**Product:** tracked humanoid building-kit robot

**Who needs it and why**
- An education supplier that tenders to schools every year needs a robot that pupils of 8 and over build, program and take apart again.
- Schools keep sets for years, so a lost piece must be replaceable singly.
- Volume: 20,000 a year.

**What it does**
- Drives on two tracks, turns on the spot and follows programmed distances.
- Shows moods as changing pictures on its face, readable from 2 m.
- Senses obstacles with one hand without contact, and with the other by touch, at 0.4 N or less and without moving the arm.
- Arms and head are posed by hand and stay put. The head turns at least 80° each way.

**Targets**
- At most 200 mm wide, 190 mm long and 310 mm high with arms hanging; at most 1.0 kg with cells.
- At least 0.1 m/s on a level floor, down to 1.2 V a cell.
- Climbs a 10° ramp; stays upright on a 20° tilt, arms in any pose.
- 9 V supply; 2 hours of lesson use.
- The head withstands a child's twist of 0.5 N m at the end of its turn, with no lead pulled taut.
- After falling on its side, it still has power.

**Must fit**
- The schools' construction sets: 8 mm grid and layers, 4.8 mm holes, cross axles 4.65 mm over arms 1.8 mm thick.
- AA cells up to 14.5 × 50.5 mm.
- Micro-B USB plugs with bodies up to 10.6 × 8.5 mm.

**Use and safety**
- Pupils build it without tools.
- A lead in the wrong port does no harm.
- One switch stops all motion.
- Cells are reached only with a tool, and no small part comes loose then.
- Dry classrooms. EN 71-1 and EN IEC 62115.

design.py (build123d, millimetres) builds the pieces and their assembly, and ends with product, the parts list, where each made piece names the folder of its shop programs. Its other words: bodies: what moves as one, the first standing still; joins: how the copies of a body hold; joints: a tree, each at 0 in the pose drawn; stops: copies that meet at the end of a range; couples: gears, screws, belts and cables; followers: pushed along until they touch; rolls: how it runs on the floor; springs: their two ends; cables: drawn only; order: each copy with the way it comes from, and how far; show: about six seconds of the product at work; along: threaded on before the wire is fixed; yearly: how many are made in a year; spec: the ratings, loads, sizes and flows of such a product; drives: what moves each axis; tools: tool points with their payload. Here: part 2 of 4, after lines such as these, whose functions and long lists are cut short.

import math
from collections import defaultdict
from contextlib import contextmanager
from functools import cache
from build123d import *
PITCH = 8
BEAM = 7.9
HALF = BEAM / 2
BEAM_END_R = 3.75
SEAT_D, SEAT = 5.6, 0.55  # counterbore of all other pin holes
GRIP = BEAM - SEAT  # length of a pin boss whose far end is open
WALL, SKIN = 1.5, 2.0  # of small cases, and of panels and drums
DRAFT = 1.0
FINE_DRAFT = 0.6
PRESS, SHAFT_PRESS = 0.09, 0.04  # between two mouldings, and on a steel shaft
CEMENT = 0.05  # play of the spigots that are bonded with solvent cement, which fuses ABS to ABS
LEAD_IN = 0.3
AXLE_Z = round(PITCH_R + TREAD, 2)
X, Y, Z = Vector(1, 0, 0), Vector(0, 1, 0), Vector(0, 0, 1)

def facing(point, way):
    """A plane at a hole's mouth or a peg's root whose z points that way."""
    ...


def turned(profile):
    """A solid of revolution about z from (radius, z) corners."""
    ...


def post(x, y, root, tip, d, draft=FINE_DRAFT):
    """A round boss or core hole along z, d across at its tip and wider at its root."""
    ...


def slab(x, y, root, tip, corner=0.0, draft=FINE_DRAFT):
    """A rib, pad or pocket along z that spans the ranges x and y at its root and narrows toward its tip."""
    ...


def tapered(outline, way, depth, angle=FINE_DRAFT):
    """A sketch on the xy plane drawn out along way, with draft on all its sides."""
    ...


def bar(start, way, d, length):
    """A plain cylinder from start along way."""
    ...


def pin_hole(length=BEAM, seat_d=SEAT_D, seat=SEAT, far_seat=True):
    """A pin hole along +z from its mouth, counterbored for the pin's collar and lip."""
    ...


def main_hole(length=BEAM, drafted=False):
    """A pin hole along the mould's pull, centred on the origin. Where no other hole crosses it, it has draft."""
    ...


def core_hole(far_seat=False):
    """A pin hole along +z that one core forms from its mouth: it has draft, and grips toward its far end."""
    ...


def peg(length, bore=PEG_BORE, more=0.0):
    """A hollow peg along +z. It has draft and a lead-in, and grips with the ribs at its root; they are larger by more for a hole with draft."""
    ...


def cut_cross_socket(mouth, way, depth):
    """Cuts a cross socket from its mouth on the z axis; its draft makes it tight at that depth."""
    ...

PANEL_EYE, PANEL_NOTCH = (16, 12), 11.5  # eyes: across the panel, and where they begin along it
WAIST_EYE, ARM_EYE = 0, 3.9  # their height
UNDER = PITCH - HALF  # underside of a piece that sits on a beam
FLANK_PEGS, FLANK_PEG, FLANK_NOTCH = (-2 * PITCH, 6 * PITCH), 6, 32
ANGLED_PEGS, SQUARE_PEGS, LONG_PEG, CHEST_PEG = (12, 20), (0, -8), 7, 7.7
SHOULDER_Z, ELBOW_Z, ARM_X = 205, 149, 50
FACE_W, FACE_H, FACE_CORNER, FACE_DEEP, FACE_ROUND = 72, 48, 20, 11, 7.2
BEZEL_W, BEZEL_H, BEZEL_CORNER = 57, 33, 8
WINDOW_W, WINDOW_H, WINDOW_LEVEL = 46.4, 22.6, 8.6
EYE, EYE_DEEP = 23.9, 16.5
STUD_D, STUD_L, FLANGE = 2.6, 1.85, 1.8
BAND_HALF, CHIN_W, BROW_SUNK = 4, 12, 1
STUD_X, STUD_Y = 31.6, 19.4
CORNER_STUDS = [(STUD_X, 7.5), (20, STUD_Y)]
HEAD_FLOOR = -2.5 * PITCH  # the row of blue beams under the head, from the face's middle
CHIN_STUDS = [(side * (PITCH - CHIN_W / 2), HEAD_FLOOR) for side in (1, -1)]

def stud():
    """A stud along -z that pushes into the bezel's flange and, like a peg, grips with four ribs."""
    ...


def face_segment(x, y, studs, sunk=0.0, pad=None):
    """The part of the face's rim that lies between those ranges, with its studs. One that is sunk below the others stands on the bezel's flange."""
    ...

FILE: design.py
@cache
def make_side_band():
    return face_segment((20, 40), (-BAND_HALF, BAND_HALF), [(STUD_X, 0)])


@cache
def make_brow():
    return face_segment((-CHIN_W, CHIN_W), (10, 30), [(0, STUD_Y)], BROW_SUNK)


@cache
def make_chin():
    return face_segment((0.1 - CHIN_W / 2, CHIN_W / 2 - 0.1), (-30, -10), CHIN_STUDS, pad=slab((-3.7, 3.7), (-30, HEAD_FLOOR + 1.7), FACE_DEEP, STUD_L))


@cache
def make_bezel():
    """The eyes' frame on a hidden flange, whose holes take the studs of the face's rim and of the crest. Two pegs plug it into the beams under the head."""
    holes = [(x * a, y * b) for x, y in CORNER_STUDS for a in (1, -1) for b in (1, -1)]
    holes += [(0, STUD_Y)] + [(x * a, y) for a in (1, -1) for x, y in [(CREST_X, STUD_Y), (STUD_X, 0)] + [(CHIN_W / 2 + x, y) for x, y in CHIN_STUDS]]
    rim = WALL + 0.1
    with BuildPart() as bezel:
        add(slab((rim - FACE_W / 2, FACE_W / 2 - rim), (rim - FACE_H / 2, FACE_H / 2 - rim), 0, FLANGE, FACE_CORNER - rim, DRAFT))
        add(slab((-BEZEL_W / 2, BEZEL_W / 2), (-BEZEL_H / 2, BEZEL_H / 2), 0, FACE_DEEP + 0.2, BEZEL_CORNER))
        with BuildSketch(Plane.XY.offset(WINDOW_LEVEL + 1)):
            RectangleRounded(WINDOW_W, WINDOW_H, 3)
        with BuildSketch(Plane.XY.offset(FACE_DEEP + 0.2)):
            RectangleRounded(BEZEL_W - 3, BEZEL_H - 3, BEZEL_CORNER - 1.5)
        loft(mode=Mode.SUBTRACT)
        add(slab((-WINDOW_W / 2, WINDOW_W / 2), (-WINDOW_H / 2, WINDOW_H / 2), WINDOW_LEVEL - 1, WINDOW_LEVEL + 1, 3, 0), mode=Mode.SUBTRACT)
        add(slab((-EYE - 0.3, EYE + 0.3), (-EYE / 2 - 0.25, EYE / 2 + 0.25), 0, WINDOW_LEVEL, 1.5), mode=Mode.SUBTRACT)
        add([slab((-20, 20), (way * 13.4, way * 15), 0, 6.5) for way in (1, -1)] + [slab((way * 25.4, way * 27), (-8, 8), 0, 6.5) for way in (1, -1)], mode=Mode.SUBTRACT)
        add([facing((x, HEAD_FLOOR, 0), -Z) * peg(LONG_PEG, bore=STUD_D) for x in (-PITCH, PITCH)])
        add([bar((x, y, 0), Z, STUD_D, FLANGE) for x, y in holes], mode=Mode.SUBTRACT)
    return bezel.part


CREST_X, CREST_W, CREST_FOOT = 7.2, 13.8, (2, 8)  # each blade's middle and width; its foot's thickness and width
CREST_CENTRE, CREST_R, CREST_THICK, CREST_TIP = (10.5, 20.8), 9.2, 1.5, 11.6


@cache
def make_crest():
    """x forward, y up from the face's middle. A blade curls a quarter turn forward; its foot reaches over the brow and plugs into the back of the bezel's flange."""
    base, (foot, foot_w) = FACE_H / 2 + 0.1, CREST_FOOT
    strap = base - BROW_SUNK
    with BuildPart() as crest:
        with BuildSketch(mode=Mode.PRIVATE) as blade:
            with Locations(CREST_CENTRE):
                Circle(CREST_R)
                Circle(CREST_R - CREST_THICK, mode=Mode.SUBTRACT)
            with Locations((0, base)):
                Rectangle(CREST_TIP, CREST_R, align=(Align.MIN, Align.MIN), mode=Mode.INTERSECT)
        with BuildSketch(mode=Mode.PRIVATE) as stem:
            Polygon((-foot, STUD_Y - 3), (0, STUD_Y - 3), (0, strap), (3.2, strap), (3.2, strap + WALL), (-foot, strap + WALL), align=None)
        add([tapered(outline.sketch, way, wide / 2) for outline, wide in ((blade, CREST_W), (stem, foot_w)) for way in (Z, -Z)])
        add(Plane(origin=(-0.02, STUD_Y, 0), x_dir=Y, z_dir=-X) * stud())
    return crest.part


# ======================================================================================================================
# Eyes and hands
# ======================================================================================================================
THIN_BOARD = 1.0
LEAD_D, MOTOR_LEAD_D = 2.8, 3.4  # round leads of four and of six cores, each 0.9 over its insulation, as modular plugs take them
PINCH, GROMMET_HOLE, GROMMET_GRIP = 0.3, 4, 1.2  # strain relief: split cases pinch a lead by this much; in a plain hole it has a grommet
EYE_WALL, EYE_BOARD, MATRIX, MATRIX_HIGH, DOTS, DOT_PITCH = 1.2, 21, 16, 4, 8, 2
PANE, PANE_THICK = 21.3, 1.1
EYE_BOARD_Z = -PANE_THICK - 0.1 - MATRIX_HIGH  # the board's front
EYE_LEAD = (0, 6.5)


@cache
def make_eye_case():
    """Its rim lies on z = 0, round a rebate for the pane and a mask for the matrix; it is open at the back."""
    back, inner, mask, rebate = EYE_WALL - EYE_DEEP, EYE / 2 - EYE_WALL, -PANE_THICK - EYE_WALL, (PANE + 0.1) / 2
    with BuildPart() as case:
        add(slab((-EYE / 2, EYE / 2), (-EYE / 2, EYE / 2), back, 0, 1.8))
        add(slab((-inner, inner), (-inner, inner), back, back + 2.5, 0.6, 0), mode=Mode.SUBTRACT)
        add(slab((-inner, inner), (-inner, inner), back + 2.5, mask, 0.6), mode=Mode.SUBTRACT)
        add(slab((-rebate, rebate), (-rebate, rebate), 0, -PANE_THICK, 0.8, 0), mode=Mode.SUBTRACT)
        add([slab((a * 9.3, a * 11), (b * 9.3, b * 11), mask + 0.2, EYE_BOARD_Z) for a in (1, -1) for b in (1, -1)])
        Box(MATRIX + 0.3, MATRIX + 0.3, 1 - 2 * mask, mode=Mode.SUBTRACT)
    return case.part


@cache
def make_eye_pane():
    """The smoked window; its face lies on z = 0."""
    with BuildPart() as pane:
        with BuildSketch():
            RectangleRounded(PANE, PANE, 0.8)
        extrude(amount=-PANE_THICK, taper=DRAFT)
    return pane.part


@cache
def make_eye_lid():
    """Its spigot is pressed into the case, four posts hold the board, and a hole takes the lead's grommet."""
    seat, grip = EYE_WALL - EYE_DEEP, EYE / 2 - EYE_WALL + PRESS / 2
    with BuildPart() as lid:
        add(slab((-EYE / 2, EYE / 2), (-EYE / 2, EYE / 2), seat, -EYE_DEEP, 1.8))
        add(slab((-grip, grip), (-grip, grip), seat, seat + 2, 0.6, 0))
        add(slab((1.4 - grip, grip - 1.4), (1.4 - grip, grip - 1.4), seat + 2, seat), mode=Mode.SUBTRACT)
        add([post(9.5 * a, 9.5 * b, seat, EYE_BOARD_Z - THIN_BOARD, 1.8) for a in (1, -1) for b in (1, -1)])
        add(bar((*EYE_LEAD, -EYE_DEEP), Z, GROMMET_HOLE, EYE_WALL), mode=Mode.SUBTRACT)
    return lid.part


@cache
def make_led_matrix():
    """8 by 8 dots; it stands on z = 0."""
    with BuildPart() as matrix:
        Box(MATRIX, MATRIX, MATRIX_HIGH, align=(Align.CENTER, Align.CENTER, Align.MIN))
        with Locations((0, 0, MATRIX_HIGH + 0.6)), GridLocations(DOT_PITCH, DOT_PITCH, DOTS, DOTS):
            Sphere(0.95, mode=Mode.SUBTRACT)
    return matrix.part


@cache
def make_board(wide, high, thick=THIN_BOARD, corner=0.6, holes=()):
    """A bare rectangular board about the origin."""
    with BuildPart() as board:
        with BuildSketch():
            RectangleRounded(wide, high, corner)
            if holes:
                with Locations(*holes):
                    Circle(SCREW_HOLE / 2, mode=Mode.SUBTRACT)
        extrude(amount=thick)
    return board.part


HEX_BACK, HEX_FRONT, HEX_LENGTH, HEX_BASE = 24, 21.6, 26, 1.5  # across flats, and along z
PETAL_FROM, PETAL_TO, PETAL_W, PETAL_WAYS = 18, 36.4, 14, (30, 150, 270)
LENS_D, LENS_SEAT, NOSE_PLATE, IR_BOARD_Z, IR_BOARD_FLATS = 13, 1.2, 2.2, 15, 19
IR_PEGS = [(-PITCH, 0), (PANEL_EYE[0] - PITCH, -ARM_EYE)]
OPTIC_X, SHROUD = 2.7, (12, 6.2)  # emitter and receiver from the middle, and the black block with their wells
PETAL_SLOTS = ((3.9, 5.2), 13)  # behind each petal: across the face, and where they begin
HEX_LEAN = math.degrees(math.atan((HEX_BACK - HEX_FRONT) / 2 / (HEX_LENGTH - HEX_BASE)))


def hexagon(flats, root, tip, draft=0.0):
    """A hexagonal prism along z with its flats toward y."""
    with BuildPart() as prism:
        with BuildSketch(Plane.XY.offset(root)):
            RegularPolygon(flats / 2, 6, major_radius=False)
        extrude(amount=abs(tip - root), dir=Z * (tip - root), taper=draft)
    return prism.part


def petal_slots():
    (near, far), start = PETAL_SLOTS
    return [Rot(0, 0, way) * slab((8, 13), (side * near, side * far), HEX_LENGTH, start) for way in PETAL_WAYS for side in (1, -1)]


@cache
def make_infrared_body():
    """A tapering hexagonal tube, with three recessed faces for the petals."""
    with BuildPart() as body:
        add(hexagon(HEX_BACK, HEX_BASE, HEX_LENGTH, HEX_LEAN))
        add([hexagon(HEX_BACK - 3, HEX_BASE, HEX_BASE + 2.5, FINE_DRAFT), hexagon(HEX_BACK - 3.2, HEX_BASE + 2.5, HEX_LENGTH - 2.5, HEX_LEAN),
             hexagon(HEX_FRONT - 3.2, HEX_LENGTH, HEX_LENGTH - 3, FINE_DRAFT)], mode=Mode.SUBTRACT)
        with BuildSketch(Plane.XZ) as recess:
            Polygon((12.2, 7.5), (11.1, 9), (10.35, HEX_LENGTH), (13, HEX_LENGTH), align=None)
        cut = extrude(recess.sketch, 5, both=True, mode=Mode.PRIVATE)
        add([Rot(0, 0, way) * cut for way in PETAL_WAYS], mode=Mode.SUBTRACT)
        add(petal_slots(), mode=Mode.SUBTRACT)
    return body.part


@cache
def make_infrared_base():
    """Cemented into the body's back; two pegs fix it to the forearm and three posts carry the board."""
    with BuildPart() as base:
        add([hexagon(HEX_BACK, HEX_BASE, 0.05, DRAFT), hexagon(HEX_BACK - 3 - CEMENT, HEX_BASE, HEX_BASE + 2, FINE_DRAFT)])
        add(hexagon(HEX_BACK - 5.2, HEX_BASE + 2, HEX_BASE, DRAFT), mode=Mode.SUBTRACT)
        add([facing((x, y, 0.05), -Z) * peg(LONG_PEG) for x, y in IR_PEGS])
        add([Rot(0, 0, way) * post(8, 0, HEX_BASE, IR_BOARD_Z, 2.2) for way in (0, 120, 240)])
        add([bar((0, 0, 0), Z, GROMMET_HOLE, HEX_BASE), bar((0, 0, 0), Z, GROMMET_HOLE + 1.4, HEX_BASE - GROMMET_GRIP)], mode=Mode.SUBTRACT)
    return base.part


@cache
def make_grommet():
    """Moulded on the lead, and pushed in from outside, bare wires first, until its barb catches. The wall's outside is z = 0."""
    bore, neck, flange = LEAD_D / 2, GROMMET_HOLE / 2, GROMMET_HOLE / 2 + 0.6
    with BuildPart() as grommet:
        add(turned([(bore, -1.2), (flange, -1.2), (flange, 0), (neck, 0), (neck, GROMMET_GRIP), (flange, GROMMET_GRIP), (neck, GROMMET_GRIP + 1.5), (bore, GROMMET_GRIP + 1.5)]))
    return grommet.part


def shroud_prism(root, tip, more=0.0, draft=0.0):
    with BuildPart() as prism:
        with BuildSketch(Plane.XY.offset(root)):
            SlotOverall(SHROUD[0] + more, SHROUD[1] + more)
        extrude(amount=abs(tip - root), dir=Z * (tip - root), taper=draft)
    return prism.part


@cache
def make_infrared_shroud():
    """Two closed black wells from the board to the lens, so that the receiver sees neither the emitter nor the daylight in the white body."""
    board, lens = IR_BOARD_Z + THIN_BOARD, HEX_LENGTH + LENS_SEAT
    with BuildPart() as shroud:
        add([shroud_prism(HEX_LENGTH, lens, PRESS), shroud_prism(HEX_LENGTH, board, PRESS, FINE_DRAFT)])
        add([post(side * OPTIC_X, 0, board, tip, d) for side in (1, -1) for tip, d in ((board + 1.4, 4), (lens, 3.2))], mode=Mode.SUBTRACT)
    return shroud.part


@cache
def make_optic():
    """A 3 mm lensed emitter or phototransistor on z = 0; its legs in the board aren't drawn"""
    with BuildPart() as optic:
        add([bar((0, 0, 0), Z, 3.8, 1), bar((0, 0, 0), Z, 3, 5.3)])
        fillet(optic.edges().sort_by(Axis.Z)[-1], 1.4)
    return optic.part


@cache
def make_infrared_nose():
    """The front plate with its three petals, cemented to the body. The shroud is pressed into the slot behind the lens."""
    front, board = HEX_LENGTH + NOSE_PLATE, IR_BOARD_Z + THIN_BOARD
    with BuildPart() as nose:
        add([hexagon(HEX_FRONT, HEX_LENGTH, front, DRAFT), hexagon(HEX_FRONT - 3.2 - CEMENT, HEX_LENGTH, HEX_LENGTH - 2, FINE_DRAFT)])
        add(hexagon(HEX_FRONT - 5.4, HEX_LENGTH - 2, HEX_LENGTH, DRAFT), mode=Mode.SUBTRACT)
        with BuildPart(mode=Mode.PRIVATE) as petal:
            for level, inner, outer, wide in ((PETAL_FROM, 11.4, 12.6, 10.4), (PETAL_FROM + 2, 11.3, 13.2, PETAL_W - 0.4), (HEX_LENGTH, 11.2, 13.3, PETAL_W),
                                              (PETAL_TO - 1.5, 11.35, 13.1, PETAL_W - 0.3), (PETAL_TO, 11.4, 12.5, PETAL_W - 2.4)):
                with BuildSketch(Plane.XY.offset(level)):
                    with Locations(((inner + outer) / 2, 0)):
                        Rectangle(outer - inner, wide)
            loft(ruled=True)
            add(slab((10, 12), (-5.6, 5.6), HEX_LENGTH, front))
        add([Rot(0, 0, way) * petal.part for way in PETAL_WAYS])
        add([Rot(0, 0, way) * post(8.4, 0, HEX_LENGTH, board + 0.1, 1.8) for way in (0, 120, 240)])
        add([bar((0, 0, HEX_LENGTH + LENS_SEAT), Z, LENS_D + 0.2, NOSE_PLATE), shroud_prism(HEX_LENGTH, front)], mode=Mode.SUBTRACT)
    return nose.part


@cache
def make_infrared_lens():
    """A shallow dome on z = 0, glued into the nose's rebate."""
    r, rim = LENS_D / 2, NOSE_PLATE - LENS_SEAT
    with BuildPart() as lens:
        with BuildSketch(Plane.XZ):
            with BuildLine():
                Polyline((0.6, rim + 1.2), (0, rim + 1.2), (0, 0), (r, 0), (r - 0.03, rim))
                RadiusArc((r - 0.03, rim), (0.6, rim + 1.2), -17)
            make_face()
        revolve(axis=Axis.Z)
    return lens.part


@cache
def make_infrared_board():
    with BuildPart() as board:
        add(hexagon(IR_BOARD_FLATS, 0, THIN_BOARD))
    return board.part


TOUCH_L, TOUCH_H, TOUCH_BAND, TOUCH_W, TOUCH_WALL = 23.9, 15.9, 10.4, 15.9, 1.3
TOUCH_SIDE_PEGS, TOUCH_BOARD_X, TOUCH_BOARD = (12, 20), 6, (12.8, 10)
PLUNGER_D, PLUNGER_OUT, PLUNGER_TRAVEL, PLUNGER_FLANGE = 7.4, 9.4, 2, 1.2
SWITCH, SWITCH_BODY, SWITCH_BUTTON, SWITCH_PADS, SWITCH_SPAN, KEY_TRAVEL = 6, 3.5, 3.5, (8, 4.5), 9, 0.25
# The detector switch closes after 0.5 of its travel, at 0.15 N. With the spring that makes 0.26 N, or 0.016 N m at the shoulder, which holds 0.04 and carries 0.022 with the arm held out.
DETECTOR_BODY, DETECTOR_HIGH, DETECTOR_TRAVEL, DETECTOR_PLAY = 2.9, 5, 2, 0.3
TOUCH_LEAD = (3.4, 5.55)  # y and z at which the lead comes in at the back
TOUCH_FRONT = 12 + TOUCH_L / 2 - TOUCH_WALL
STEM_D, STEM_GUIDE = 3, (12.6, 13.8)  # the plunger's rear guide, 10 behind the front one: a push up to 55 degrees off its axis moves it
SPRING_D, SPRING_WIRE, SPRING_FREE = 3.9, 0.25, 8.8
SPRING_FITTED = round(TOUCH_FRONT - PLUNGER_FLANGE - STEM_GUIDE[1], 2)


def touch_outline(inset, root, tip, draft=FINE_DRAFT):
    half_l, half_h = TOUCH_L / 2 - inset, TOUCH_H / 2 - inset
    return slab((12 - half_l, 12 + half_l), (-half_h, half_h), root, tip, 3.2 - inset, draft)


def lead_notch(y, root, tip):
    return slab((-1, 3), (y - LEAD_D / 2 - 0.2, y + LEAD_D / 2 + 0.2), root, tip, draft=2)


def touch_pegs():
    """Root and direction of each of the touch frame's pegs."""
    back = [(Vector(12 - TOUCH_L / 2, y, 0), -X) for y in (-PITCH / 2, PITCH / 2)]
    return back + [(Vector(x, way.Y * TOUCH_H / 2, 0), way) for x in TOUCH_SIDE_PEGS for way in (Y, -Y)]


@cache
def make_touch_frame():
    """The orange band: x runs to the plunger. Pegs hold it to the forearm and carry a beam above and below."""
    half = TOUCH_BAND / 2
    with BuildPart() as frame:
        add([touch_outline(0, 0, way * half) for way in (1, -1)])
        add([touch_outline(TOUCH_WALL, way * half, way * (half - 1.6), 0) for way in (1, -1)], mode=Mode.SUBTRACT)
        add([touch_outline(TOUCH_WALL, way * (half - 1.6), 0) for way in (1, -1)], mode=Mode.SUBTRACT)
        for x in (TOUCH_BOARD_X - 1.1, TOUCH_BOARD_X + THIN_BOARD + 0.1):
            add([slab((x, x + 1), (y * 5.6, y * 7), 0, way * 2.6) for y in (1, -1) for way in (1, -1)])
        add([slab((17.5, TOUCH_FRONT + 0.3), (y * 4.6, y * 7), 0, way * 2) for y in (1, -1) for way in (1, -1)])  # guides for the plunger's flange
        add([facing(root - way * 0.3, way) * peg(LONG_PEG + 0.3) for root, way in touch_pegs()])
        add(bar((TOUCH_FRONT - 0.5, 0, 0), X, PLUNGER_D + 0.3, 3), mode=Mode.SUBTRACT)
        add(lead_notch(TOUCH_LEAD[0], half, TOUCH_LEAD[1] - (LEAD_D - PINCH) / 2), mode=Mode.SUBTRACT)
    return frame.part


@cache
def make_touch_cover():
    """A rounded side, cemented to the frame, with a shallow socket and a notch for the lead. Inside are half the plunger's rear guide and the ribs that end its stroke."""
    seat, top, stop = TOUCH_BAND / 2, TOUCH_W / 2, TOUCH_FRONT - PLUNGER_FLANGE - PLUNGER_TRAVEL
    with BuildPart() as cover:
        add(touch_outline(0.05, seat, top, DRAFT))
        fillet(cover.edges().group_by(Axis.Z)[-1], 2)
        add(touch_outline(TOUCH_WALL + CEMENT / 2, seat, seat - 1.2, 0))
        add(slab((2.6, 21.4), (-5.4, 5.4), seat - 1.2, top - 1.3, 1), mode=Mode.SUBTRACT)
        add(slab((TOUCH_BOARD_X - 1.5, TOUCH_BOARD_X + 2.5), (-8, 8), seat - 1.3, seat - 0.1, draft=0), mode=Mode.SUBTRACT)
        add(slab((TOUCH_FRONT - 2, TOUCH_FRONT + 0.2), (-1.5, 1.5), seat - 1.3, seat - 0.3), mode=Mode.SUBTRACT)  # clears the plunger's gate mark
        add([post(12, 0, top - 1, 3.6, 6.9), slab(STEM_GUIDE, (-2.8, 2.8), 3.7, 0.05)])
        add([slab((STEM_GUIDE[0] + 0.3, stop + 0.03), (side * 2.4, side * 3.7), top - 1, 1.5) for side in (1, -1)])
        add(bar((STEM_GUIDE[0] - 1, 0, 0), X, STEM_D + 0.3, 3), mode=Mode.SUBTRACT)
        add(facing((12, 0, top), -Z) * pin_hole(3.3, far_seat=False), mode=Mode.SUBTRACT)
        add(lead_notch(TOUCH_LEAD[0], seat - 1.3, TOUCH_LEAD[1] + (LEAD_D - PINCH) / 2), mode=Mode.SUBTRACT)
    return cover.part


@cache
def make_plunger():
    """Along z from its flange, which rests behind the frame's front wall; a cross socket in its tip."""
    tip = TOUCH_WALL + PLUNGER_OUT
    stem = TOUCH_FRONT - TOUCH_BOARD_X - THIN_BOARD - DETECTOR_HIGH - DETECTOR_PLAY
    with BuildPart() as plunger:
        add([post(0, 0, 0, tip, PLUNGER_D - 0.2, 0.55), slab((-4.4, 4.4), (-3.8, 3.8), 0, -PLUNGER_FLANGE, 1), post(0, 0, -PLUNGER_FLANGE, -stem, STEM_D)])
        chamfer(plunger.edges().group_by(Axis.Z)[-1], 0.4)
        cut_cross_socket(tip, -Z, tip - 1)
    return plunger.part


@cache
def make_plunger_spring():
    with BuildPart() as spring:
        with BuildSketch():
            Circle(SPRING_D / 2)
            Circle(SPRING_D / 2 - SPRING_WIRE, mode=Mode.SUBTRACT)
        extrude(amount=SPRING_FITTED)
    return spring.part


@cache
def make_switch_body(high, travel):
    """A surface-mount 6 x 6 switch on z = 0, with its steel cover, four rivets and four terminals."""
    side, (_, pads_y) = SWITCH / 2, SWITCH_PADS
    leg = [(side - 0.3, 1), (side - 0.3, 1.3), (side + 0.7, 1.3), (side + 0.7, 0.3), (SWITCH_SPAN / 2, 0.3), (SWITCH_SPAN / 2, 0), (side + 0.4, 0), (side + 0.4, 1)]
    with BuildPart() as body:
        Box(SWITCH, SWITCH, high - 0.4, align=(Align.CENTER, Align.CENTER, Align.MIN))
        with Locations((0, 0, high - 0.2)):
            Box(SWITCH - 0.3, SWITCH - 0.3, 0.4)
        with Locations((0, 0, high + 0.1)), GridLocations(0.76 * SWITCH, 0.76 * SWITCH, 2, 2):
            Cylinder(0.07 * SWITCH, 0.2)
        add(bar((0, 0, high), -Z, SWITCH_BUTTON + 0.2, travel + 0.7), mode=Mode.SUBTRACT)
        for y in (-pads_y / 2, pads_y / 2):
            with BuildSketch(Plane.XZ.offset(y)):
                with BuildLine():
                    Polyline(*leg, close=True)
                make_face()
                mirror(about=Plane.YZ)
            extrude(amount=0.35, both=True)
    return body.part


@cache
def make_switch_button(body, high):
    with BuildPart() as button:
        add(bar((0, 0, high), -Z, SWITCH_BUTTON, high - body + 0.6))
        chamfer(button.faces().sort_by(Axis.Z)[-1].edges(), 0.15)
    return button.part


# ======================================================================================================================
# Motor module, about the drive axle: x forward, y up, z across. It is two beams thick, and lies between leg and track
# ======================================================================================================================
# Module, pinion's and wheel's teeth from the motor on: a crown stage, two fine spur stages and a coarse one. Teeth and pins are greased.
CROWN, FINE, WIDE, COARSE = STAGES = (0.5, 10, 38), (0.5, 10, 36), (0.5, 10, 32), (0.75, 11, 22)
PRESSURE, SHIFT, BACKLASH = math.radians(20), 0.3, 0.07
MESH_ANGLES = (35, 80, 18)  # from each spindle to the one that drives it, beginning at the output
MESHES = [X.rotate(Axis.Z, angle) * module * (pinion + wheel) / 2 for (module, pinion, wheel), angle in zip(STAGES[::-1], MESH_ANGLES)]
SPINDLES = [sum(MESHES[:k], Vector()) for k in range(len(STAGES))]
# At the bridge's current limit the third stage bears 18 N and the last 32 N: about 33 MPa with all of it on one tooth's tip, and a quarter of that running.
GEAR_ROOM, GEAR_FLOAT, GEAR_GAP = 5, 0.15, 0.4  # the gears' room each way from the parting, their end play, and the gap between wheels that overlap
WHEEL_FACE, PINION_FACE, WIDE_FACE, GEAR_WEB, GEAR_BORE = 1.6, 3.9, 3.2, 1.8, 1.65
WIDE_Z = WHEEL_FACE + GEAR_GAP - GEAR_ROOM
OUTPUT_Z = WIDE_Z + WIDE_FACE + GEAR_GAP
CROWN_RADII, CROWN_TIP, CROWN_ROOT, CROWN_D, CROWN_PINION_FACE = (9.1, 9.5, 10.2), 2.2, 3.3, 20.6, 2.2
HUB_D, HUB_PLAY, OUTPUT_RECESS = 7.35, 0.25, (3.8, 5.1)
MOTOR_D, MOTOR_FLATS, MOTOR_L, MOTOR_BOSS, SHAFT, GEAR_PIN_L = 15.5, 12, 26.9, 6, 1.5, 14
MOTOR_Y, MOTOR_FACE_X, MOTOR_PINION_X, MOTOR_PINION_FACE = SPINDLES[-1].Y, 36.3, 31.5, 2.8
MOTOR_TAIL_X, MAGNET_X, MAGNET = MOTOR_FACE_X + MOTOR_L, 65.2, (10, 2)
MAGNET_BORE = SHAFT + 0.1  # the brittle ring slips onto the shaft, and epoxy fills the gap
ENCODER_X, ENCODER_BOARD, MOTOR_WIRE_Y, CASE_LEAD_Y = 69.2, (22, 12.4), 5.9, 9.5  # wires and lead lie so far from the motor's axis
CASE_HALF, CASE_WALL, CASE_EDGE = 7.95, 1.45, 0.75
CASE_NOSE, CASE_RISE, CASE_FRONT, CASE_TOP = 10.6, math.radians(30), 73, 33.8  # behind the leg, the nose reaches 7 mm below the rails
CASE_OUTLINE = [((-CASE_NOSE, -CASE_NOSE * (1 + math.sin(CASE_RISE)) / math.cos(CASE_RISE)), CASE_NOSE), (((CASE_NOSE + UNDER * math.cos(CASE_RISE)) / math.sin(CASE_RISE), UNDER), 2),
                ((CASE_FRONT, UNDER), 2.6), ((CASE_FRONT, CASE_TOP), 2.6), ((14.4, CASE_TOP), 4), ((-CASE_NOSE, 13.8), 6)]  # corners and their radii
CASE_HOLES, CASE_SCREWS, CASE_SEAT, CASE_NOZZLE_X = (32, 40, 48, 56), [(65, 7.8), (23, 6), (-3, 14)], 4.3, 7
SCREW_D, SCREW_HOLE, SCREW_PILOT, SCREW_HEAD_ROOM, SCREW_SEAT = 2.2, 2.5, 1.65, 4.7, 2
MOTOR_RPM, MOTOR_KT, GEAR_EFFICIENCY = 9000, 0.009, 0.72  # the torque constant is in N m for each ampere
IDLE_AMPS, RATED_AMPS, LIMIT_AMPS = 0.04, 0.17, 0.51  # the bridge's limit lies under the motor's 0.56 A at stall


def involute(angle):
    return math.tan(angle) - angle

def tooth_half(module, teeth, shift):
    """Half the angle that a tooth takes on its base circle."""
    return (module * (math.pi / 2 + 2 * shift * math.tan(PRESSURE)) - BACKLASH / 2) / (module * teeth) + involute(PRESSURE)


@cache
def gear_section(module, teeth, shift):
    """Involute teeth at 20 degrees with rounded roots; one tooth points along +x."""
    pitch_r, pitch, half = module * teeth / 2, 2 * math.pi / teeth, tooth_half(module, teeth, shift)
    base = pitch_r * math.cos(PRESSURE)
    root, foot, tip = (pitch_r + module * (shift + depth) for depth in (-1.25, -1, 1))
    low = max(base, foot)
    flank = [(r, half - involute(math.acos(base / r))) for r in (low, (2 * low + 3 * tip) / 5, tip)]
    polar = lambda r, angle: (r * math.cos(angle), r * math.sin(angle))
    with BuildSketch() as section:
        with BuildLine():
            for k in range(teeth):
                middle = pitch * k
                rise, fall = [polar(r, middle - a) for r, a in flank], [polar(r, middle + a) for r, a in flank[::-1]]
                ThreePointArc(*rise)
                Line(rise[-1], fall[0])
                ThreePointArc(*fall)
                ThreePointArc(fall[-1], polar(root, middle + pitch / 2), polar(low, middle + pitch - flank[0][1]))
        make_face()
    return section.sketch


def add_pinion(stage, start, face):
    extrude(Plane.XY.offset(start) * gear_section(stage[0], stage[1], SHIFT), face)


def add_wheel(stage, start, face):
    extrude(Plane.XY.offset(start) * gear_section(stage[0], stage[2], -SHIFT), face)


def cut_bore(d, start, end):
    """A bore along z, with a lead-in at each end."""
    r, mouth = d / 2, (d + LEAD_IN) / 2
    add(turned([(0, start), (mouth, start), (r, start + LEAD_IN), (r, end - LEAD_IN), (mouth, end), (0, end)]), mode=Mode.SUBTRACT)


def cut_recess(radii, start, depth):
    """A ring that cores a thick wheel from its back."""
    inner, outer = radii
    add(turned([(inner, start), (outer, start), (outer - 0.05, start + depth), (inner + 0.05, start + depth)]), mode=Mode.SUBTRACT)


@cache
def make_motor_pinion():
    """It is pressed on until it is flush with the shaft's end."""
    with BuildPart() as pinion:
        add_pinion(CROWN, 0, MOTOR_PINION_FACE)
        cut_bore(SHAFT - SHAFT_PRESS, 0, MOTOR_PINION_FACE)
    return pinion.part


def crown_flanks(radius):
    """The section of a crown tooth at that radius: that of the rack which rolls on the motor's pinion at the speed there."""
    module, pinion, wheel = CROWN
    rolling = radius * pinion / wheel
    pressure = math.acos(module * pinion / 2 * math.cos(PRESSURE) / rolling)
    half = rolling * (math.pi / pinion - tooth_half(module, pinion, SHIFT) + involute(pressure)) - BACKLASH / 2
    return [(side * (half + (z - rolling) * math.tan(pressure)), z) for side, z in ((1, CROWN_TIP), (1, CROWN_ROOT), (-1, CROWN_ROOT), (-1, CROWN_TIP))]


@cache
def make_crown_gear():
    """A disc over the motor's pinion, with teeth on its underside; its own pinion reaches across the case."""
    with BuildPart() as tooth:
        for radius in CROWN_RADII:
            with BuildSketch(Plane.YZ.offset(radius)):
                Polygon(*crown_flanks(radius), align=None)
        loft(ruled=True)
    with BuildPart() as gear:
        add([bar((0, 0, GEAR_ROOM), -Z, CROWN_D, GEAR_ROOM - CROWN_ROOT), post(0, 0, GEAR_ROOM, CROWN_PINION_FACE - GEAR_ROOM, 6.4)])
        with PolarLocations(0, CROWN[2]):
            add(tooth.part)
        add_pinion(FINE, -GEAR_ROOM, CROWN_PINION_FACE)
        cut_bore(GEAR_BORE, -GEAR_ROOM, GEAR_ROOM)
    return gear.part


@cache
def make_compound_gear():
    with BuildPart() as gear:
        add_wheel(FINE, 0, WHEEL_FACE)
        add_pinion(WIDE, WHEEL_FACE, PINION_FACE)
        cut_bore(GEAR_BORE, 0, WHEEL_FACE + PINION_FACE)
    return gear.part


@cache
def make_wide_compound_gear():
    """The third wheel with the last pinion."""
    length = GEAR_ROOM - WIDE_Z
    with BuildPart() as gear:
        add_wheel(WIDE, 0, WIDE_FACE)
        add_pinion(COARSE, WIDE_FACE, length - WIDE_FACE)
        cut_recess((2.5, 5.9), 0, WIDE_FACE - GEAR_WEB)
        cut_bore(GEAR_BORE, 0, length)
    return gear.part


@cache
def make_output_gear():
    """The last wheel. Its hub runs in both walls of the case and takes the axle from either side, so one module serves both tracks."""
    face = GEAR_ROOM - OUTPUT_Z
    with BuildPart() as gear:
        add_wheel(COARSE, OUTPUT_Z, face)
        add([post(0, 0, root, tip, HUB_D) for root, tip in ((GEAR_ROOM, CASE_HALF), (OUTPUT_Z, -CASE_HALF))])
        chamfer(gear.edges().group_by(Axis.Z)[0] + gear.edges().group_by(Axis.Z)[-1], LEAD_IN)
        cut_recess(OUTPUT_RECESS, OUTPUT_Z, face - GEAR_WEB)
        for way in (Z, -Z):
            cut_cross_socket(-way.Z * CASE_HALF, way, CASE_HALF)
    return gear.part


@cache
def make_dowel(length):
    with BuildPart() as pin:
        add(bar((0, 0, 0), Z, SHAFT, length))
        chamfer(pin.edges().filter_by(GeomType.CIRCLE), 0.15)
    return pin.part


def motor_section(play):
    with BuildSketch(Plane.YZ) as section:
        Circle(MOTOR_D / 2 + play)
        Rectangle(MOTOR_D + 2, MOTOR_FLATS + 2 * play, mode=Mode.INTERSECT)
    return section.sketch


@cache
def make_motor_can():
    """A 050 can along x from its face."""
    with BuildPart() as can:
        extrude(motor_section(0), MOTOR_L)
        add(bar((-1.4, 0, 0), X, MOTOR_BOSS, MOTOR_L + 2.8))
        add([bar((-5, 0, 0), X, SHAFT + 0.06, 40), bar((2, 0, 0), X, 9.6, MOTOR_L - 5)], mode=Mode.SUBTRACT)
    return can.part


@cache
def make_motor_rotor():
    """Armature and shaft; the knurl under the pinion is drawn smooth"""
    with BuildPart() as rotor:
        add([bar((MOTOR_PINION_X - MOTOR_FACE_X, 0, 0), X, SHAFT, MAGNET_X + MAGNET[1] - MOTOR_PINION_X), bar((2.1, 0, 0), X, 9, MOTOR_L - 5.2)])
    return rotor.part


@cache
def make_ring(outer, bore, length):
    with BuildPart() as ring:
        with BuildSketch():
            Circle(outer / 2)
            Circle(bore / 2, mode=Mode.SUBTRACT)
        extrude(amount=length)
    return ring.part


@cache
def make_tapping_screw(length):
    with BuildPart() as screw:
        add(turned([(0, -length), (0.2, -length), (SCREW_D / 2, 1.76 - length), (SCREW_D / 2, 0), (2.1, 0), (2.1, 1.05), (1.4, 1.8), (0, 1.8)]))
        with Locations((0, 0, 1.8)), PolarLocations(0, 2, angular_range=180):
            Box(2.2, 0.5, 2, mode=Mode.SUBTRACT)
    return screw.part


@cache
def make_door_screw():
    """A pan head screw with a cross recess."""
    r, length = DOOR_SCREW[0] / 2, DOOR_SCREW[1]
    with BuildPart() as screw:
        add(turned([(0, -length), (r - 0.3, -length), (r, 0.3 - length), (r, 0), (2 * r, 0), (2 * r, 0.95), (r + 0.2, 2.1), (0, 2.1)]))
        with Locations((0, 0, 2.1)), PolarLocations(0, 2, angular_range=180):
            Box(2.6, 0.6, 2.4, mode=Mode.SUBTRACT)
    return screw.part


@cache
def make_insert():
    with BuildPart() as insert:
        add(Pos(0, 0, -INSERT[1]) * make_ring(INSERT[0], DOOR_SCREW[0], INSERT[1]))
    return insert.part


def case_body(inset, way):
    """A filled half of the motor case, so far inside its skin."""
    with BuildPart() as body:
        with BuildSketch() as plan:
            Polygon(*[corner for corner, _ in CASE_OUTLINE], align=None)
            for corner, radius in CASE_OUTLINE:
                fillet(plan.vertices().sort_by_distance((*corner, 0))[0], radius)
            if inset:
                offset(amount=-inset)
        add(tapered(plan.sketch, Z * way, CASE_HALF - inset))
        fillet(body.faces().sort_by(Axis.Z)[::way][-1].edges(), CASE_EDGE)
    return body.part


def lead_groove(wider=0.0):
    """Where the halves pinch the lead, in a nozzle at the back of the case."""
    return bar((CASE_NOZZLE_X + 8, MOTOR_Y + CASE_LEAD_Y, 0), -X, MOTOR_LEAD_D - PINCH + wider, 50)


@cache
def make_motor_case(way):
    """One half, open at z = 0. The base (way -1) holds the gear pins and has the screws' pilots; the lid (way 1) has their seats."""
    roof, boss, inside = way * (CASE_HALF - CASE_WALL + 0.1), way * (GEAR_ROOM + GEAR_FLOAT), case_body(CASE_WALL / 2, way)
    lead_y, (board_l, board_w), (_, third, second, _) = MOTOR_Y + CASE_LEAD_Y, ENCODER_BOARD, SPINDLES
    with BuildPart() as case:
        add([case_body(0, way), slab((CASE_NOZZLE_X, CASE_NOZZLE_X + 9), (lead_y - 3.1, lead_y + 3.1), 0, way * 3)])
        add(case_body(CASE_WALL, way), mode=Mode.SUBTRACT)
        add(slab((CASE_HOLES[0] - HALF, CASE_HOLES[-1] + HALF), (0, PITCH + HALF), roof, 0, BEAM_END_R) & inside)
        add([Pos(x, PITCH, way * CASE_HALF / 2) * main_hole(CASE_HALF, drafted=True) for x in CASE_HOLES], mode=Mode.SUBTRACT)
        # Two ribs cradle the motor, and one stands at each of its ends; the lead passes between those of base and lid.
        add([slab((x, x + 1.2), (PITCH + HALF - 0.6, CASE_TOP), roof, way * 2) & inside for x in (MOTOR_FACE_X + 5, MOTOR_TAIL_X - 7)])
        extrude(Pos(MOTOR_FACE_X, MOTOR_Y) * motor_section(0.05), MOTOR_L, mode=Mode.SUBTRACT)
        add([slab((x, x + 1.2), (MOTOR_Y - 6, MOTOR_Y + 6), roof, way * 3.2) for x in (MOTOR_FACE_X - 1.25, MOTOR_TAIL_X + 0.05)])
        for end in (MOTOR_Y - board_l / 2, MOTOR_Y + board_l / 2):
            add(slab((ENCODER_X - 1.3, CASE_FRONT), (end - 1.6, end + 1.6), roof, way * (board_w / 2 - 1)) & inside)
        add(slab((ENCODER_X - 0.1, ENCODER_X + THIN_BOARD + 0.1), (MOTOR_Y - board_l / 2 - 0.15, MOTOR_Y + board_l / 2 + 0.15), 0, way * (board_w / 2 + 0.1), draft=0), mode=Mode.SUBTRACT)
        # Bearings, and the ribs that take the thrust of the gears which don't reach across the case.
        add([post(0, 0, roof, boss, HUB_D + 3.2)] + [post(spot.X, spot.Y, roof, boss, 4) for spot in SPINDLES[1:]])
        if way > 0:
            add(slab((second.X - 2.6, second.X - 1.1), (second.Y - 1.5, second.Y + 1.5), roof, WHEEL_FACE + PINION_FACE + GEAR_FLOAT - GEAR_ROOM))
        else:
            add([slab((third.X - 1.5, third.X + 1.5), (third.Y - 2.6, third.Y - 1.1), roof, WIDE_Z - GEAR_FLOAT),
                 slab((-7, 0.4 - OUTPUT_RECESS[1]), (-0.8, 0.8), roof, OUTPUT_Z - GEAR_FLOAT)])
        add([bar(spot, Z * way, SHAFT + (0.1 if way > 0 else -SHAFT_PRESS / 2), GEAR_PIN_L / 2 + 0.05 * (way > 0)) for spot in SPINDLES[1:]], mode=Mode.SUBTRACT)
        add([bar((0, 0, 0), Z * way, HUB_D + HUB_PLAY, CASE_HALF), lead_groove()], mode=Mode.SUBTRACT)
        add([post(*spot, roof, 0, 6.7) & inside for spot in CASE_SCREWS])
        if way > 0:
            add([post(*spot, CASE_HALF, CASE_SEAT, SCREW_HEAD_ROOM) for spot in CASE_SCREWS] + [bar((*spot, 0), Z, SCREW_HOLE, CASE_SEAT) for spot in CASE_SCREWS], mode=Mode.SUBTRACT)
            add(bar((*CASE_SCREWS[0], 0), Z, 3.95, 1.4), mode=Mode.SUBTRACT)
        else:
            add(Pos(*CASE_SCREWS[0]) * turned([(0, 0), (1.9, 0), (1.9, 1), (1.7, 1.2), (0, 1.2)]))  # this spigot and the gear pins align the halves
            add([post(*spot, 1.2, CASE_WALL - CASE_HALF, SCREW_PILOT) for spot in CASE_SCREWS], mode=Mode.SUBTRACT)
    return case.part


# ======================================================================================================================
# Controller: x across, y up from the floor, z to the rear from the shells' parting
# ======================================================================================================================
BOX_HALF, BOX_BOTTOM, BOX_TOP, BOX_FRONT, BOX_BACK, BOX_WALL, BOX_PARTING_Y = 27.95, 92, SHOULDER_Z - UNDER, -33.45, 24, 2.4, 12
BOX_CHAMFERS, LAP = ((9, 12), (7, 9)), 1.5  # the front's upper and lower edge: how high and how deep
CHEST_Z = 148.5  # middle of the square panels
CROSS_Z = (CHEST_Z + PITCH, CHEST_Z - 2 * PITCH)
BOX_FRONT_HOLES = [(x, y) for x in (-16, 16) for y in CROSS_Z] + [(0, CHEST_Z + 2 * PITCH)]
BOX_SIDE_Z, BOX_SIDE_Y = -29, [CROSS_Z[1] + x for x in FLANK_PEGS]
BOX_LEG_Z, BOX_LEG_Y = 20, (AXLE_Z + 11 * PITCH, AXLE_Z + 12 * PITCH)
BOX_SCREWS = [(x, y) for x in (-22, 22) for y in (144, 194.6)]
MAIN_BOARD, MAIN_BOARD_Y, MAIN_BOARD_Z, MAIN_THICK = (50, 44.6), 175.8, 8.4, 1.6
MAIN_HOLES = tuple((x, y - MAIN_BOARD_Y) for x, y in BOX_SCREWS if y > MAIN_BOARD_Y)
MAIN_TOP = MAIN_BOARD_Z + MAIN_THICK
# Three jacks down each side. The latches face outward, where a finger has room, and the leads stay clear of the display and the keys between them.
JACK, JACKS = (12, 13, 13.8), [(x, 160.6 + 12.6 * k) for k in range(3) for x in (-18, 18)]
PORTS = {"left motor": 0, "right motor": 1, "infrared": 2, "touch": 3, "left eye": 4, "right eye": 5}
PLUG, PLUG_OFFSET, PLUG_SEAT, LATCH_Z, LATCH_TIP = (9.7, 6.6, 16), 1.2, 10, 8.8, 20  # six-way modular plug, 6P6C
CELL_SOCKET, WIRE_CLIP = (5.5, 160), (8, 178, -14)  # the clip grips the cells' wires before they reach the socket
KEYS, KEY_D, KEY_SWITCH_HIGH = [(6.5, 161.5 + 10.2 * k) for k in range(4)], 5, 9.5
DISPLAY, DISPLAY_GLASS, DISPLAY_AT, DISPLAY_HEADER_Y = (12, 36), (8.5, 26), (-4.6, 176), 16.4
HOLDER, HOLDER_Y, HOLDER_Z = (29.6, 57, 45), 123.5, -0.9
CELL_D, CELL_L, CELL_PITCH = 14.3, 50.3, 14.9
HOLDER_WINDOW = (HOLDER[0] + 1, HOLDER[1] + 0.6)
CELL_RIBS_Y, CELL_RIB = (104, 138), 1.5  # ribs on both sides of the window keep the rear and middle cells between their contacts
DOOR_HALF, DOOR_Y, DOOR_SCREWS = 23, (93, 153.5), [(-19.6, 130), (19.6, 130)]
# The door is opened often, so it has machine screws in brass inserts; a washer keeps each screw on the door. An insert is drawn as its hole: its knurl is 3.9 across.
DOOR_SCREW, INSERT, INSERT_HOLE, RETAINER = (2.5, 6), (3.5, 4), 5.2, (5, 0.5)
DOOR_BOSS = BOX_BACK - INSERT_HOLE - 1.2
USB_Y, USB_Z, USB_WINDOW = JACKS[3][1], MAIN_BOARD_Z - 1.25, (13, 9.4)  # Micro-B socket in the side; its window passes the largest plug, 10.6 x 8.5
BOARD_POSTS = [(-8, 155), (8, 155)]


def jack_turn(x):
    """The turn that points a jack's latch toward the nearer side."""
    return math.copysign(90, x)


def box_body(inset, end, rounded=0.0):
    """A shell's filled body from the parting to end, so far inside its skin; the edges round its floor may be rounded."""
    reach = end - math.copysign(inset, end)
    with BuildPart() as body:
        add(slab((inset - BOX_HALF, BOX_HALF - inset), (BOX_BOTTOM + inset, BOX_TOP - inset), 0, reach, 4 - inset))
        if end < 0:
            with BuildSketch(Plane.YZ):
                for y, way, (high, deep) in zip((BOX_TOP, BOX_BOTTOM), (-1, 1), BOX_CHAMFERS):
                    corner = Vector(y, end) + Vector(way * deep, high).normalized() * inset
                    Polygon(*[corner + Vector(way * a, b) for a, b in ((2 * high, -deep), (-high, 2 * deep), (-high, -deep))][::-way], align=None)
            extrude(amount=40, both=True, mode=Mode.SUBTRACT)
        if rounded:
            floor = [face for face in body.faces() if face.normal_at().Z < -0.5]
            fillet([edge for edge in body.edges() if sum(edge in face.edges() for face in floor) == 1], rounded)
    return body.part


def lap_joint(inset, root, tip):
    return slab((inset - BOX_HALF, BOX_HALF - inset), (BOX_BOTTOM + inset, BOX_TOP - inset), root, tip, 4 - inset, 0)


@cache
def make_controller_front():
    """The shell behind the chest, with pin holes for the chest frame and the side panels, and a rail for the shoulder beams."""
    floor = BOX_FRONT + BOX_WALL - 0.1
    wide, high, deep = HOLDER
    inside = box_body(BOX_WALL / 4, BOX_FRONT) + lap_joint(BOX_WALL / 4, 0, BOX_BACK)
    with BuildPart() as shell:
        add(box_body(0, BOX_FRONT))
        add([box_body(BOX_WALL, BOX_FRONT, rounded=1), lap_joint(BOX_WALL / 2, 0, -LAP - 0.1)], mode=Mode.SUBTRACT)
        add([post(x, y, floor, BOX_FRONT + GRIP, 7.4) for x, y in BOX_FRONT_HOLES])
        add([Pos(x, y, BOX_FRONT) * core_hole() for x, y in BOX_FRONT_HOLES], mode=Mode.SUBTRACT)
        for side in (1, -1):
            for y in BOX_SIDE_Y:
                add(slab((side * 21.4, side * 27), (y - 3.7, y + 3.7), floor, BOX_SIDE_Z + 3.7))
                add(facing((side * (BOX_HALF - 0.2), y, BOX_SIDE_Z), -X * side) * pin_hole(6.6, far_seat=False), mode=Mode.SUBTRACT)
            add([slab((side * (wide / 2 + 0.15), side * 26.6), (y - 0.9, y + 0.9), floor, -3) for y in (104, 128)])  # the cell holder's guides
        add([slab((-11, 11), (y - 0.7, y + 0.7), floor, HOLDER_Z - deep / 2 - 0.1) for y in (106, 143)])  # and its seat
        shelf = HOLDER_Y + high / 2 + 0.1  # above the cell holder; its two prongs carry the board's lower edge
        add([slab((side * 5, side * 11.5), (shelf, shelf + 2.9), floor, MAIN_BOARD_Z) for side in (1, -1)])
        for x, y in BOX_SCREWS:
            web = slab((x, math.copysign(26.6, x)), (y - 2.9, y + 2.9), floor, -LAP - 0.1)
            corner = [slab((x - 2.9, x + 2.9), (y, BOX_TOP - 1.3), floor, -LAP - 0.1)] * (y > MAIN_BOARD_Y)
            add([solid & inside for solid in (post(x, y, floor, MAIN_BOARD_Z, 6.5, 0.5), web, *corner)])
            add([post(x, y, BOX_FRONT, MAIN_BOARD_Z - SCREW_SEAT, SCREW_HEAD_ROOM - 0.2, 0.5), bar((x, y, 0), Z, SCREW_HOLE, 10)], mode=Mode.SUBTRACT)
        x, y, tip = WIRE_CLIP
        add(slab((x - 2.6, x + 2.6), (y - 0.9, y + 0.9), floor, tip))
        add(slab((x - 0.58, x + 0.58), (y - 2, y + 2), tip, tip - 3.6), mode=Mode.SUBTRACT)
        add(slab((-BOX_HALF, BOX_HALF), (BOX_TOP - 0.8, SHOULDER_Z + HALF), 0, -BEAM, 0.6))
        add([Pos(PITCH * k, SHOULDER_Z, -HALF) * main_hole(drafted=True) for k in range(-3, 4)], mode=Mode.SUBTRACT)
        add([bar((x, 184, BOX_FRONT), Z, 1.6, BOX_WALL) for x in (-12, -9, -6)], mode=Mode.SUBTRACT)  # for the sounder
    return shell.part


def usb_window(more=0.0):
    half = USB_WINDOW[0] / 2 + more
    return slab((BOX_HALF - 3.6, BOX_HALF + 30), (USB_Y - half, USB_Y + half), -LAP - 0.1, USB_Z + USB_WINDOW[1] / 2 + more, draft=4)


@cache
def make_controller_back():
    """The rear shell with its windows for jacks, display, keys and cells, and the pin holes for the legs."""
    floor, through = BOX_BACK - BOX_WALL + 0.1, (BOX_BACK - BOX_WALL - 0.1, BOX_BACK + 0.1)
    window = lambda x, y, wide, high: slab((x - wide / 2, x + wide / 2), (y - high / 2, y + high / 2), *through, draft=0)
    with BuildPart() as shell:
        add([box_body(0, BOX_BACK), lap_joint(BOX_WALL / 2 + 0.05, 0, -LAP)])
        add([box_body(BOX_WALL, BOX_BACK), lap_joint(BOX_WALL, 0, -LAP)], mode=Mode.SUBTRACT)
        for side in (1, -1):
            for y in BOX_LEG_Y:
                add(slab((side * (BOX_HALF - GRIP), side * 27), (y - 3.7, y + 3.7), floor, BOX_LEG_Z - 3.7))
                add(facing((side * BOX_HALF, y, BOX_LEG_Z), -X * side) * pin_hole(far_seat=False), mode=Mode.SUBTRACT)
                add(slab((side * (BOX_HALF - GRIP + 0.05), side * (BOX_HALF - BEAM - 0.6)), (y - 2.9, y + 2.9), BOX_LEG_Z - 4, BOX_LEG_Z + SEAT_D / 2, draft=0), mode=Mode.SUBTRACT)
            add([slab((side * HOLDER_WINDOW[0] / 2, side * (BOX_HALF - BOX_WALL / 2)), (y - CELL_RIB / 2, y + CELL_RIB / 2), BOX_BACK - BOX_WALL, 0) for y in CELL_RIBS_Y])
        for x, y in BOX_SCREWS:
            tip = MAIN_TOP if y > MAIN_BOARD_Y else MAIN_BOARD_Z
            add([post(x, y, floor, tip, 4.6), slab((x, math.copysign(26.5, x)), (y - 1.2, y + 1.2), floor, tip)])
            add(post(x, y, tip, tip + 10.5, SCREW_PILOT), mode=Mode.SUBTRACT)
        for x, y in DOOR_SCREWS:
            add(post(x, y, floor, DOOR_BOSS, 2 * INSERT[0]))
            add(post(x, y, BOX_BACK, BOX_BACK - INSERT_HOLE, INSERT[0] - 0.12), mode=Mode.SUBTRACT)
        add([post(*spot, floor, MAIN_TOP, 2) for spot in BOARD_POSTS])
        column = JACKS[-1][1] - JACKS[0][1] + JACK[0]
        add([*[window(x, y, JACK[1] + 0.4, column + 0.4) for x, y in JACKS[2:4]], window(*DISPLAY_AT, *DISPLAY_GLASS), window(0, HOLDER_Y, *HOLDER_WINDOW),
             *[bar((x, y, through[0]), Z, KEY_D + 0.4, 3) for x, y in KEYS]], mode=Mode.SUBTRACT)
        add(usb_window(), mode=Mode.SUBTRACT)
    return shell.part


@cache
def make_battery_door():
    """It lies on z = 0; a rim locates it in the opening and bears on the cell holder."""
    wide, high = HOLDER[0] / 2 + 0.3, HOLDER[1] / 2 + 0.1
    with BuildPart() as door:
        add(slab((-DOOR_HALF, DOOR_HALF), DOOR_Y, 0, SKIN, 3, DRAFT))
        add(slab((-wide, wide), (HOLDER_Y - high, HOLDER_Y + high), 0, -2.2))
        add(slab((1.2 - wide, wide - 1.2), (HOLDER_Y - high + 1.2, HOLDER_Y + high - 1.2), -2.2, 0), mode=Mode.SUBTRACT)
        for d, deep in ((DOOR_SCREW[0] + 0.4, SKIN), (RETAINER[0] + 0.4, RETAINER[1])):
            add([bar((x, y, 0), Z, d, deep) for x, y in DOOR_SCREWS], mode=Mode.SUBTRACT)
    return door.part


@cache
def make_keypad():
    """Four keys on one mat, with 0.3 of play over the switches. They stand out far enough to latch the power switch."""
    under, (x, low), (_, high) = BOX_BACK - BOX_WALL, KEYS[0], KEYS[-1]
    with BuildPart() as keypad:
        add(slab((x - 3.5, x + 3.5), (low - 3.4, high + 3.4), under - 1.2, under, 1))
        add([post(*key, under - 0.1, BOX_BACK + 2.4, KEY_D - 0.1) for key in KEYS] + [post(*key, under - 1, MAIN_TOP + KEY_SWITCH_HIGH + 0.3, 3.2) for key in KEYS])
        fillet(keypad.edges().group_by(Axis.Z)[-1], 0.8)
    return keypad.part


@cache
def make_jack():
    """A top-entry 6P6C modular jack on z = 0, keyed by the notch for the plug's latch."""
    wide, high, deep = JACK
    with BuildPart() as jack:
        Box(wide, high, deep, align=(Align.CENTER, Align.CENTER, Align.MIN))
        with Locations((0, PLUG_OFFSET, deep)):
            Box(PLUG[0] + 0.1, PLUG[1] + 0.1, 2 * PLUG_SEAT, mode=Mode.SUBTRACT)
        with Locations((0, -3.4, deep)):
            Box(3.4, 3, 2 * PLUG_SEAT, mode=Mode.SUBTRACT)
        with Locations((0, -3.4, deep - PLUG_SEAT)):  # the latch's shoulders catch behind this chamber's end
            Box(6.3, 3, LATCH_Z + 0.1 - deep + PLUG_SEAT, align=(Align.CENTER, Align.CENTER, Align.MIN), mode=Mode.SUBTRACT)
        with Locations((0, -2.4, deep)):
            Box(6.3, 1, 2 * PLUG_SEAT, mode=Mode.SUBTRACT)
    return jack.part


@cache
def make_plug():
    """The plug as it sits in a jack."""
    with BuildPart() as plug:
        with Locations((0, PLUG_OFFSET, JACK[2] - PLUG_SEAT)):
            Box(*PLUG, align=(Align.CENTER, Align.CENTER, Align.MIN))
        with BuildSketch(Plane.YZ):
            Polygon((-2, 4.2), (-2, 5.6), (-2.3, 5.6), (-4.35, LATCH_TIP), (-5.15, LATCH_TIP), (-2.9, 4.2), align=None)
        extrude(amount=1.6, both=True)
        with BuildSketch(Plane.YZ):
            Polygon((-2, 4.2), (-2, 5.6), (-2.3, 5.6), (-2.75, LATCH_Z), (-3.55, LATCH_Z), (-2.9, 4.2), align=None)
        extrude(amount=3, both=True)
    return plug.part


@cache
def make_display():
    """A small OLED module on its four-pin header; the header stands on z = 0."""
    top = BOX_BACK - BOX_WALL - MAIN_TOP - 0.1
    with BuildPart() as display:
        with Locations((0, 0, top - 2.1)):
            Box(*DISPLAY, 1.2)
        with Locations((0, -1.5, top - 0.75)):
            Box(11.5, 30, 1.5)
        with Locations((0, DISPLAY_HEADER_Y, 0)):
            Box(10.2, 2.5, top - 2.5, align=(Align.CENTER, Align.CENTER, Align.MIN))
    return display.part


@cache
def make_cell_holder():
    """Three cells on each side of a web; they lie along y, between the contacts in its end walls. It is drawn out by a ribbon tab, which lies folded under the door."""
    wide, high, deep = HOLDER
    with BuildPart() as holder:
        Box(wide, high, deep)
        with GridLocations(wide + 0.6, 0, 2, 1):
            Box(wide, CELL_L + 4, deep + 1, mode=Mode.SUBTRACT)
        add([bar((x, y * CELL_L / 2, z), Y * y, 5, 2.1) for x, _, z in cell_places() for y in (1, -1)])
        with BuildSketch(Plane.YZ):
            Polygon(*[(y, deep / 2 + z) for y, z in ((-20, -0.2), (-12, -0.2), (12, 1.6), (12, 2), (-12, 0.2), (-20, 0.2))], align=None)
        extrude(amount=5, both=True)
    return holder.part


def cell_places():
    return [(x * (CELL_D / 2 + 0.35), 0, z * CELL_PITCH) for x in (1, -1) for z in (-1, 0, 1)]


@cache
def make_cell():
    r = CELL_D / 2
    with BuildPart() as cell:
        add(turned([(0, 0), (r - 0.4, 0), (r, 0.5), (r, CELL_L - 1.7), (r - 0.4, CELL_L - 1.2), (2.55, CELL_L - 1.2), (2.55, CELL_L), (0, CELL_L)]))
    return cell.part


# ======================================================================================================================
# The kit's inventory
# ======================================================================================================================
BLUE, WHITE, ORANGE, GREY, LIGHT, DARK, BLACK, TAN, YELLOW = (f"{colour} plastic" for colour in (
    "#2fb0e4", "#f4f4f2", "#e8621c", "#8c8f92", "#bfc1c3", "#4b4d50", "#1b1b1c", "#b89455", "#e6c02e"))
ACETAL = "acetal (POM)"
HAND = {1: "A", -1: "B"}


def made(folder, finish, material="ABS"):
    return {"folder": folder, "material": material, "finish": finish}


def bought(name, material, finish, grams, **more):
    return {"bought": name, "material": material, "finish": finish, "grams": grams, **more}


def board(folder):
    return made(folder, "green plastic", "FR4")


MOTOR_NAME = "brushed DC motor 050 with knurled and rear shaft, 9 V, 9000 rpm, 0.56 A stalled"
KEY_SWITCH_NAME = f"tactile switch 6 x 6 x {KEY_SWITCH_HIGH}, surface mount, 1.6 N"
TOUCH_SWITCH_NAME = f"detector switch 6 x 6 x {DETECTOR_HIGH}, surface mount, 0.15 N, {DETECTOR_TRAVEL} mm travel"
POWER_SWITCH_NAME = "latching push switch 6 x 6 x 9.5, surface mount, 0.1 A 30 V"
PIECES = {
    "Short pin": made("pin_short", DARK, ACETAL),
    "Long pin": made("pin_long", GREY, ACETAL),
    "Short pivot pin": made("pivot_short", BLACK, ACETAL),
    "Long pivot pin": made("pivot_long", BLACK, ACETAL),
    "Dark beam 2": made("beam_2", DARK),
    "Dark beam 3": made("beam_3", DARK),
    "Dark beam 5": made("beam_5", DARK),
    "Dark beam 6": made("beam_6", DARK),
    "Dark beam 7": made("beam_7", DARK),
    "Dark beam 8": made("beam_8", DARK),
    "Dark beam 13": made("beam_13", DARK),
    "Grey beam 7": made("beam_7", GREY),
    "Blue beam 2": made("beam_2", BLUE),
    "Blue beam 3": made("beam_3", BLUE),
    "Blue beam 4": made("beam_4", BLUE),
    "Blue beam 6": made("beam_6", BLUE),
    "Blue beam 7": made("beam_7", BLUE),
    "Blue beam 9": made("beam_9", BLUE),
    "Orange beam 7": made("beam_7", ORANGE),
    "Orange beam 11": made("beam_11", ORANGE),
    "White beam 2": made("beam_2", WHITE),
    "White beam 3": made("beam_3", WHITE),
    "White beam 5": made("beam_5", WHITE),
    "Hip beam": made("hip_beam", BLUE),
    "Chest beam": made("chest_beam", BLUE),
    "Grey L beam": made("l_beam", GREY),
    "Blue thin beam": made("thin_beam", BLUE),
    "Leg plate": made("leg_plate", DARK),
    "Shin bracket": made("shin_bracket", ORANGE),
    "Axle 5": made("axle_5", GREY, ACETAL),
    "Axle 4": made("axle_4", GREY, ACETAL),
    "Drive axle": made("drive_axle", GREY, ACETAL),
    "Bush": made("bush", TAN),
    "Sprocket": made("sprocket", BLUE),
    "Track link": made("track_link", BLACK, ACETAL),
    "White curved panel": made("curved_panel", WHITE),
    "Blue curved panel": made("curved_panel", BLUE),
    "Calf panel": made("calf_panel", WHITE),
    "Waist panel": made("waist_panel", LIGHT),
    "Arm back panel": made("arm_back_panel", BLUE),
    "Forearm back panel": made("arm_back_panel", WHITE),
    "Fork pin": made("fork_pin", DARK, ACETAL),
    "Blue fairing A": made("fairing_a", BLUE),
    "White fairing A": made("fairing_a", WHITE),
    "Grey fairing A": made("fairing_a", GREY),
    "Shin guard A": made("shin_guard_a", WHITE),
    "Side panel A": made("side_panel_a", GREY),
    "Face corner A": made("face_corner_a", WHITE),
    "Blue fairing B": made("fairing_b", BLUE),
    "White fairing B": made("fairing_b", WHITE),
    "Grey fairing B": made("fairing_b", GREY),
    "Shin guard B": made("shin_guard_b", WHITE),
    "Side panel B": made("side_panel_b", GREY),
    "Face corner B": made("face_corner_b", WHITE),
    "Blue angled panel": made("angled_panel", BLUE),
    "Grey angled panel": made("angled_panel", GREY),
    "White angled panel": made("angled_panel", WHITE),
    "Blue square panel": made("square_panel", BLUE),
    "Orange square panel": made("square_panel", ORANGE),
    "Shoulder beam": made("shoulder_beam", ORANGE),
    "Neck block": made("neck_block", GREY),
    "Neck beam": made("neck_beam", BLUE),
    "Corner plate": made("corner_plate", GREY),
    "Bezel": made("bezel", GREY),
    "Side band": made("side_band", GREY),
    "Brow": made("brow", LIGHT),
    "Chin": made("chin", ORANGE),
    "Crest": made("crest", ORANGE),
    "Eye case": made("eye_case", BLACK),
    "Eye lid": made("eye_lid", BLACK),
    "Eye pane": made("eye_pane", "black clear", "PC"),
    "Infrared body": made("infrared_body", WHITE),
    "Infrared base": made("infrared_base", WHITE),
    "Infrared nose": made("infrared_nose", ORANGE),
    "Infrared shroud": made("infrared_shroud", BLACK),
    "Touch frame": made("touch_frame", ORANGE),
    "Touch cover": made("touch_cover", WHITE),
    "Plunger": made("plunger", ORANGE, ACETAL),
    "Controller front": made("controller_front", LIGHT),
    "Controller back": made("controller_back", LIGHT),
    "Battery door": made("battery_door", LIGHT),
    "Infrared lens": made("infrared_lens", BLACK, "PC"),
    "Keypad": made("keypad", "orange rubber", "silicone"),
    "Plunger spring": made("plunger_spring", "steel", "spring steel"),
    "Yellow finger ring": made("finger_ring", YELLOW),
    "White finger ring": made("finger_ring", WHITE),
    "Motor base": made("motor_base", DARK),
    "Motor lid": made("motor_lid", DARK),
    "Motor pinion": made("motor_pinion", WHITE, ACETAL),
    "Crown gear": made("crown_gear", WHITE, ACETAL),
    "Compound gear": made("compound_gear", WHITE, ACETAL),
    "Wide compound gear": made("wide_compound_gear", WHITE, ACETAL),
    "Output gear": made("output_gear", DARK, ACETAL),
    "Main board": board("main_board"),
    "Encoder board": board("encoder_board"),
    "Eye board": board("eye_board"),
    "Infrared board": board("infrared_board"),
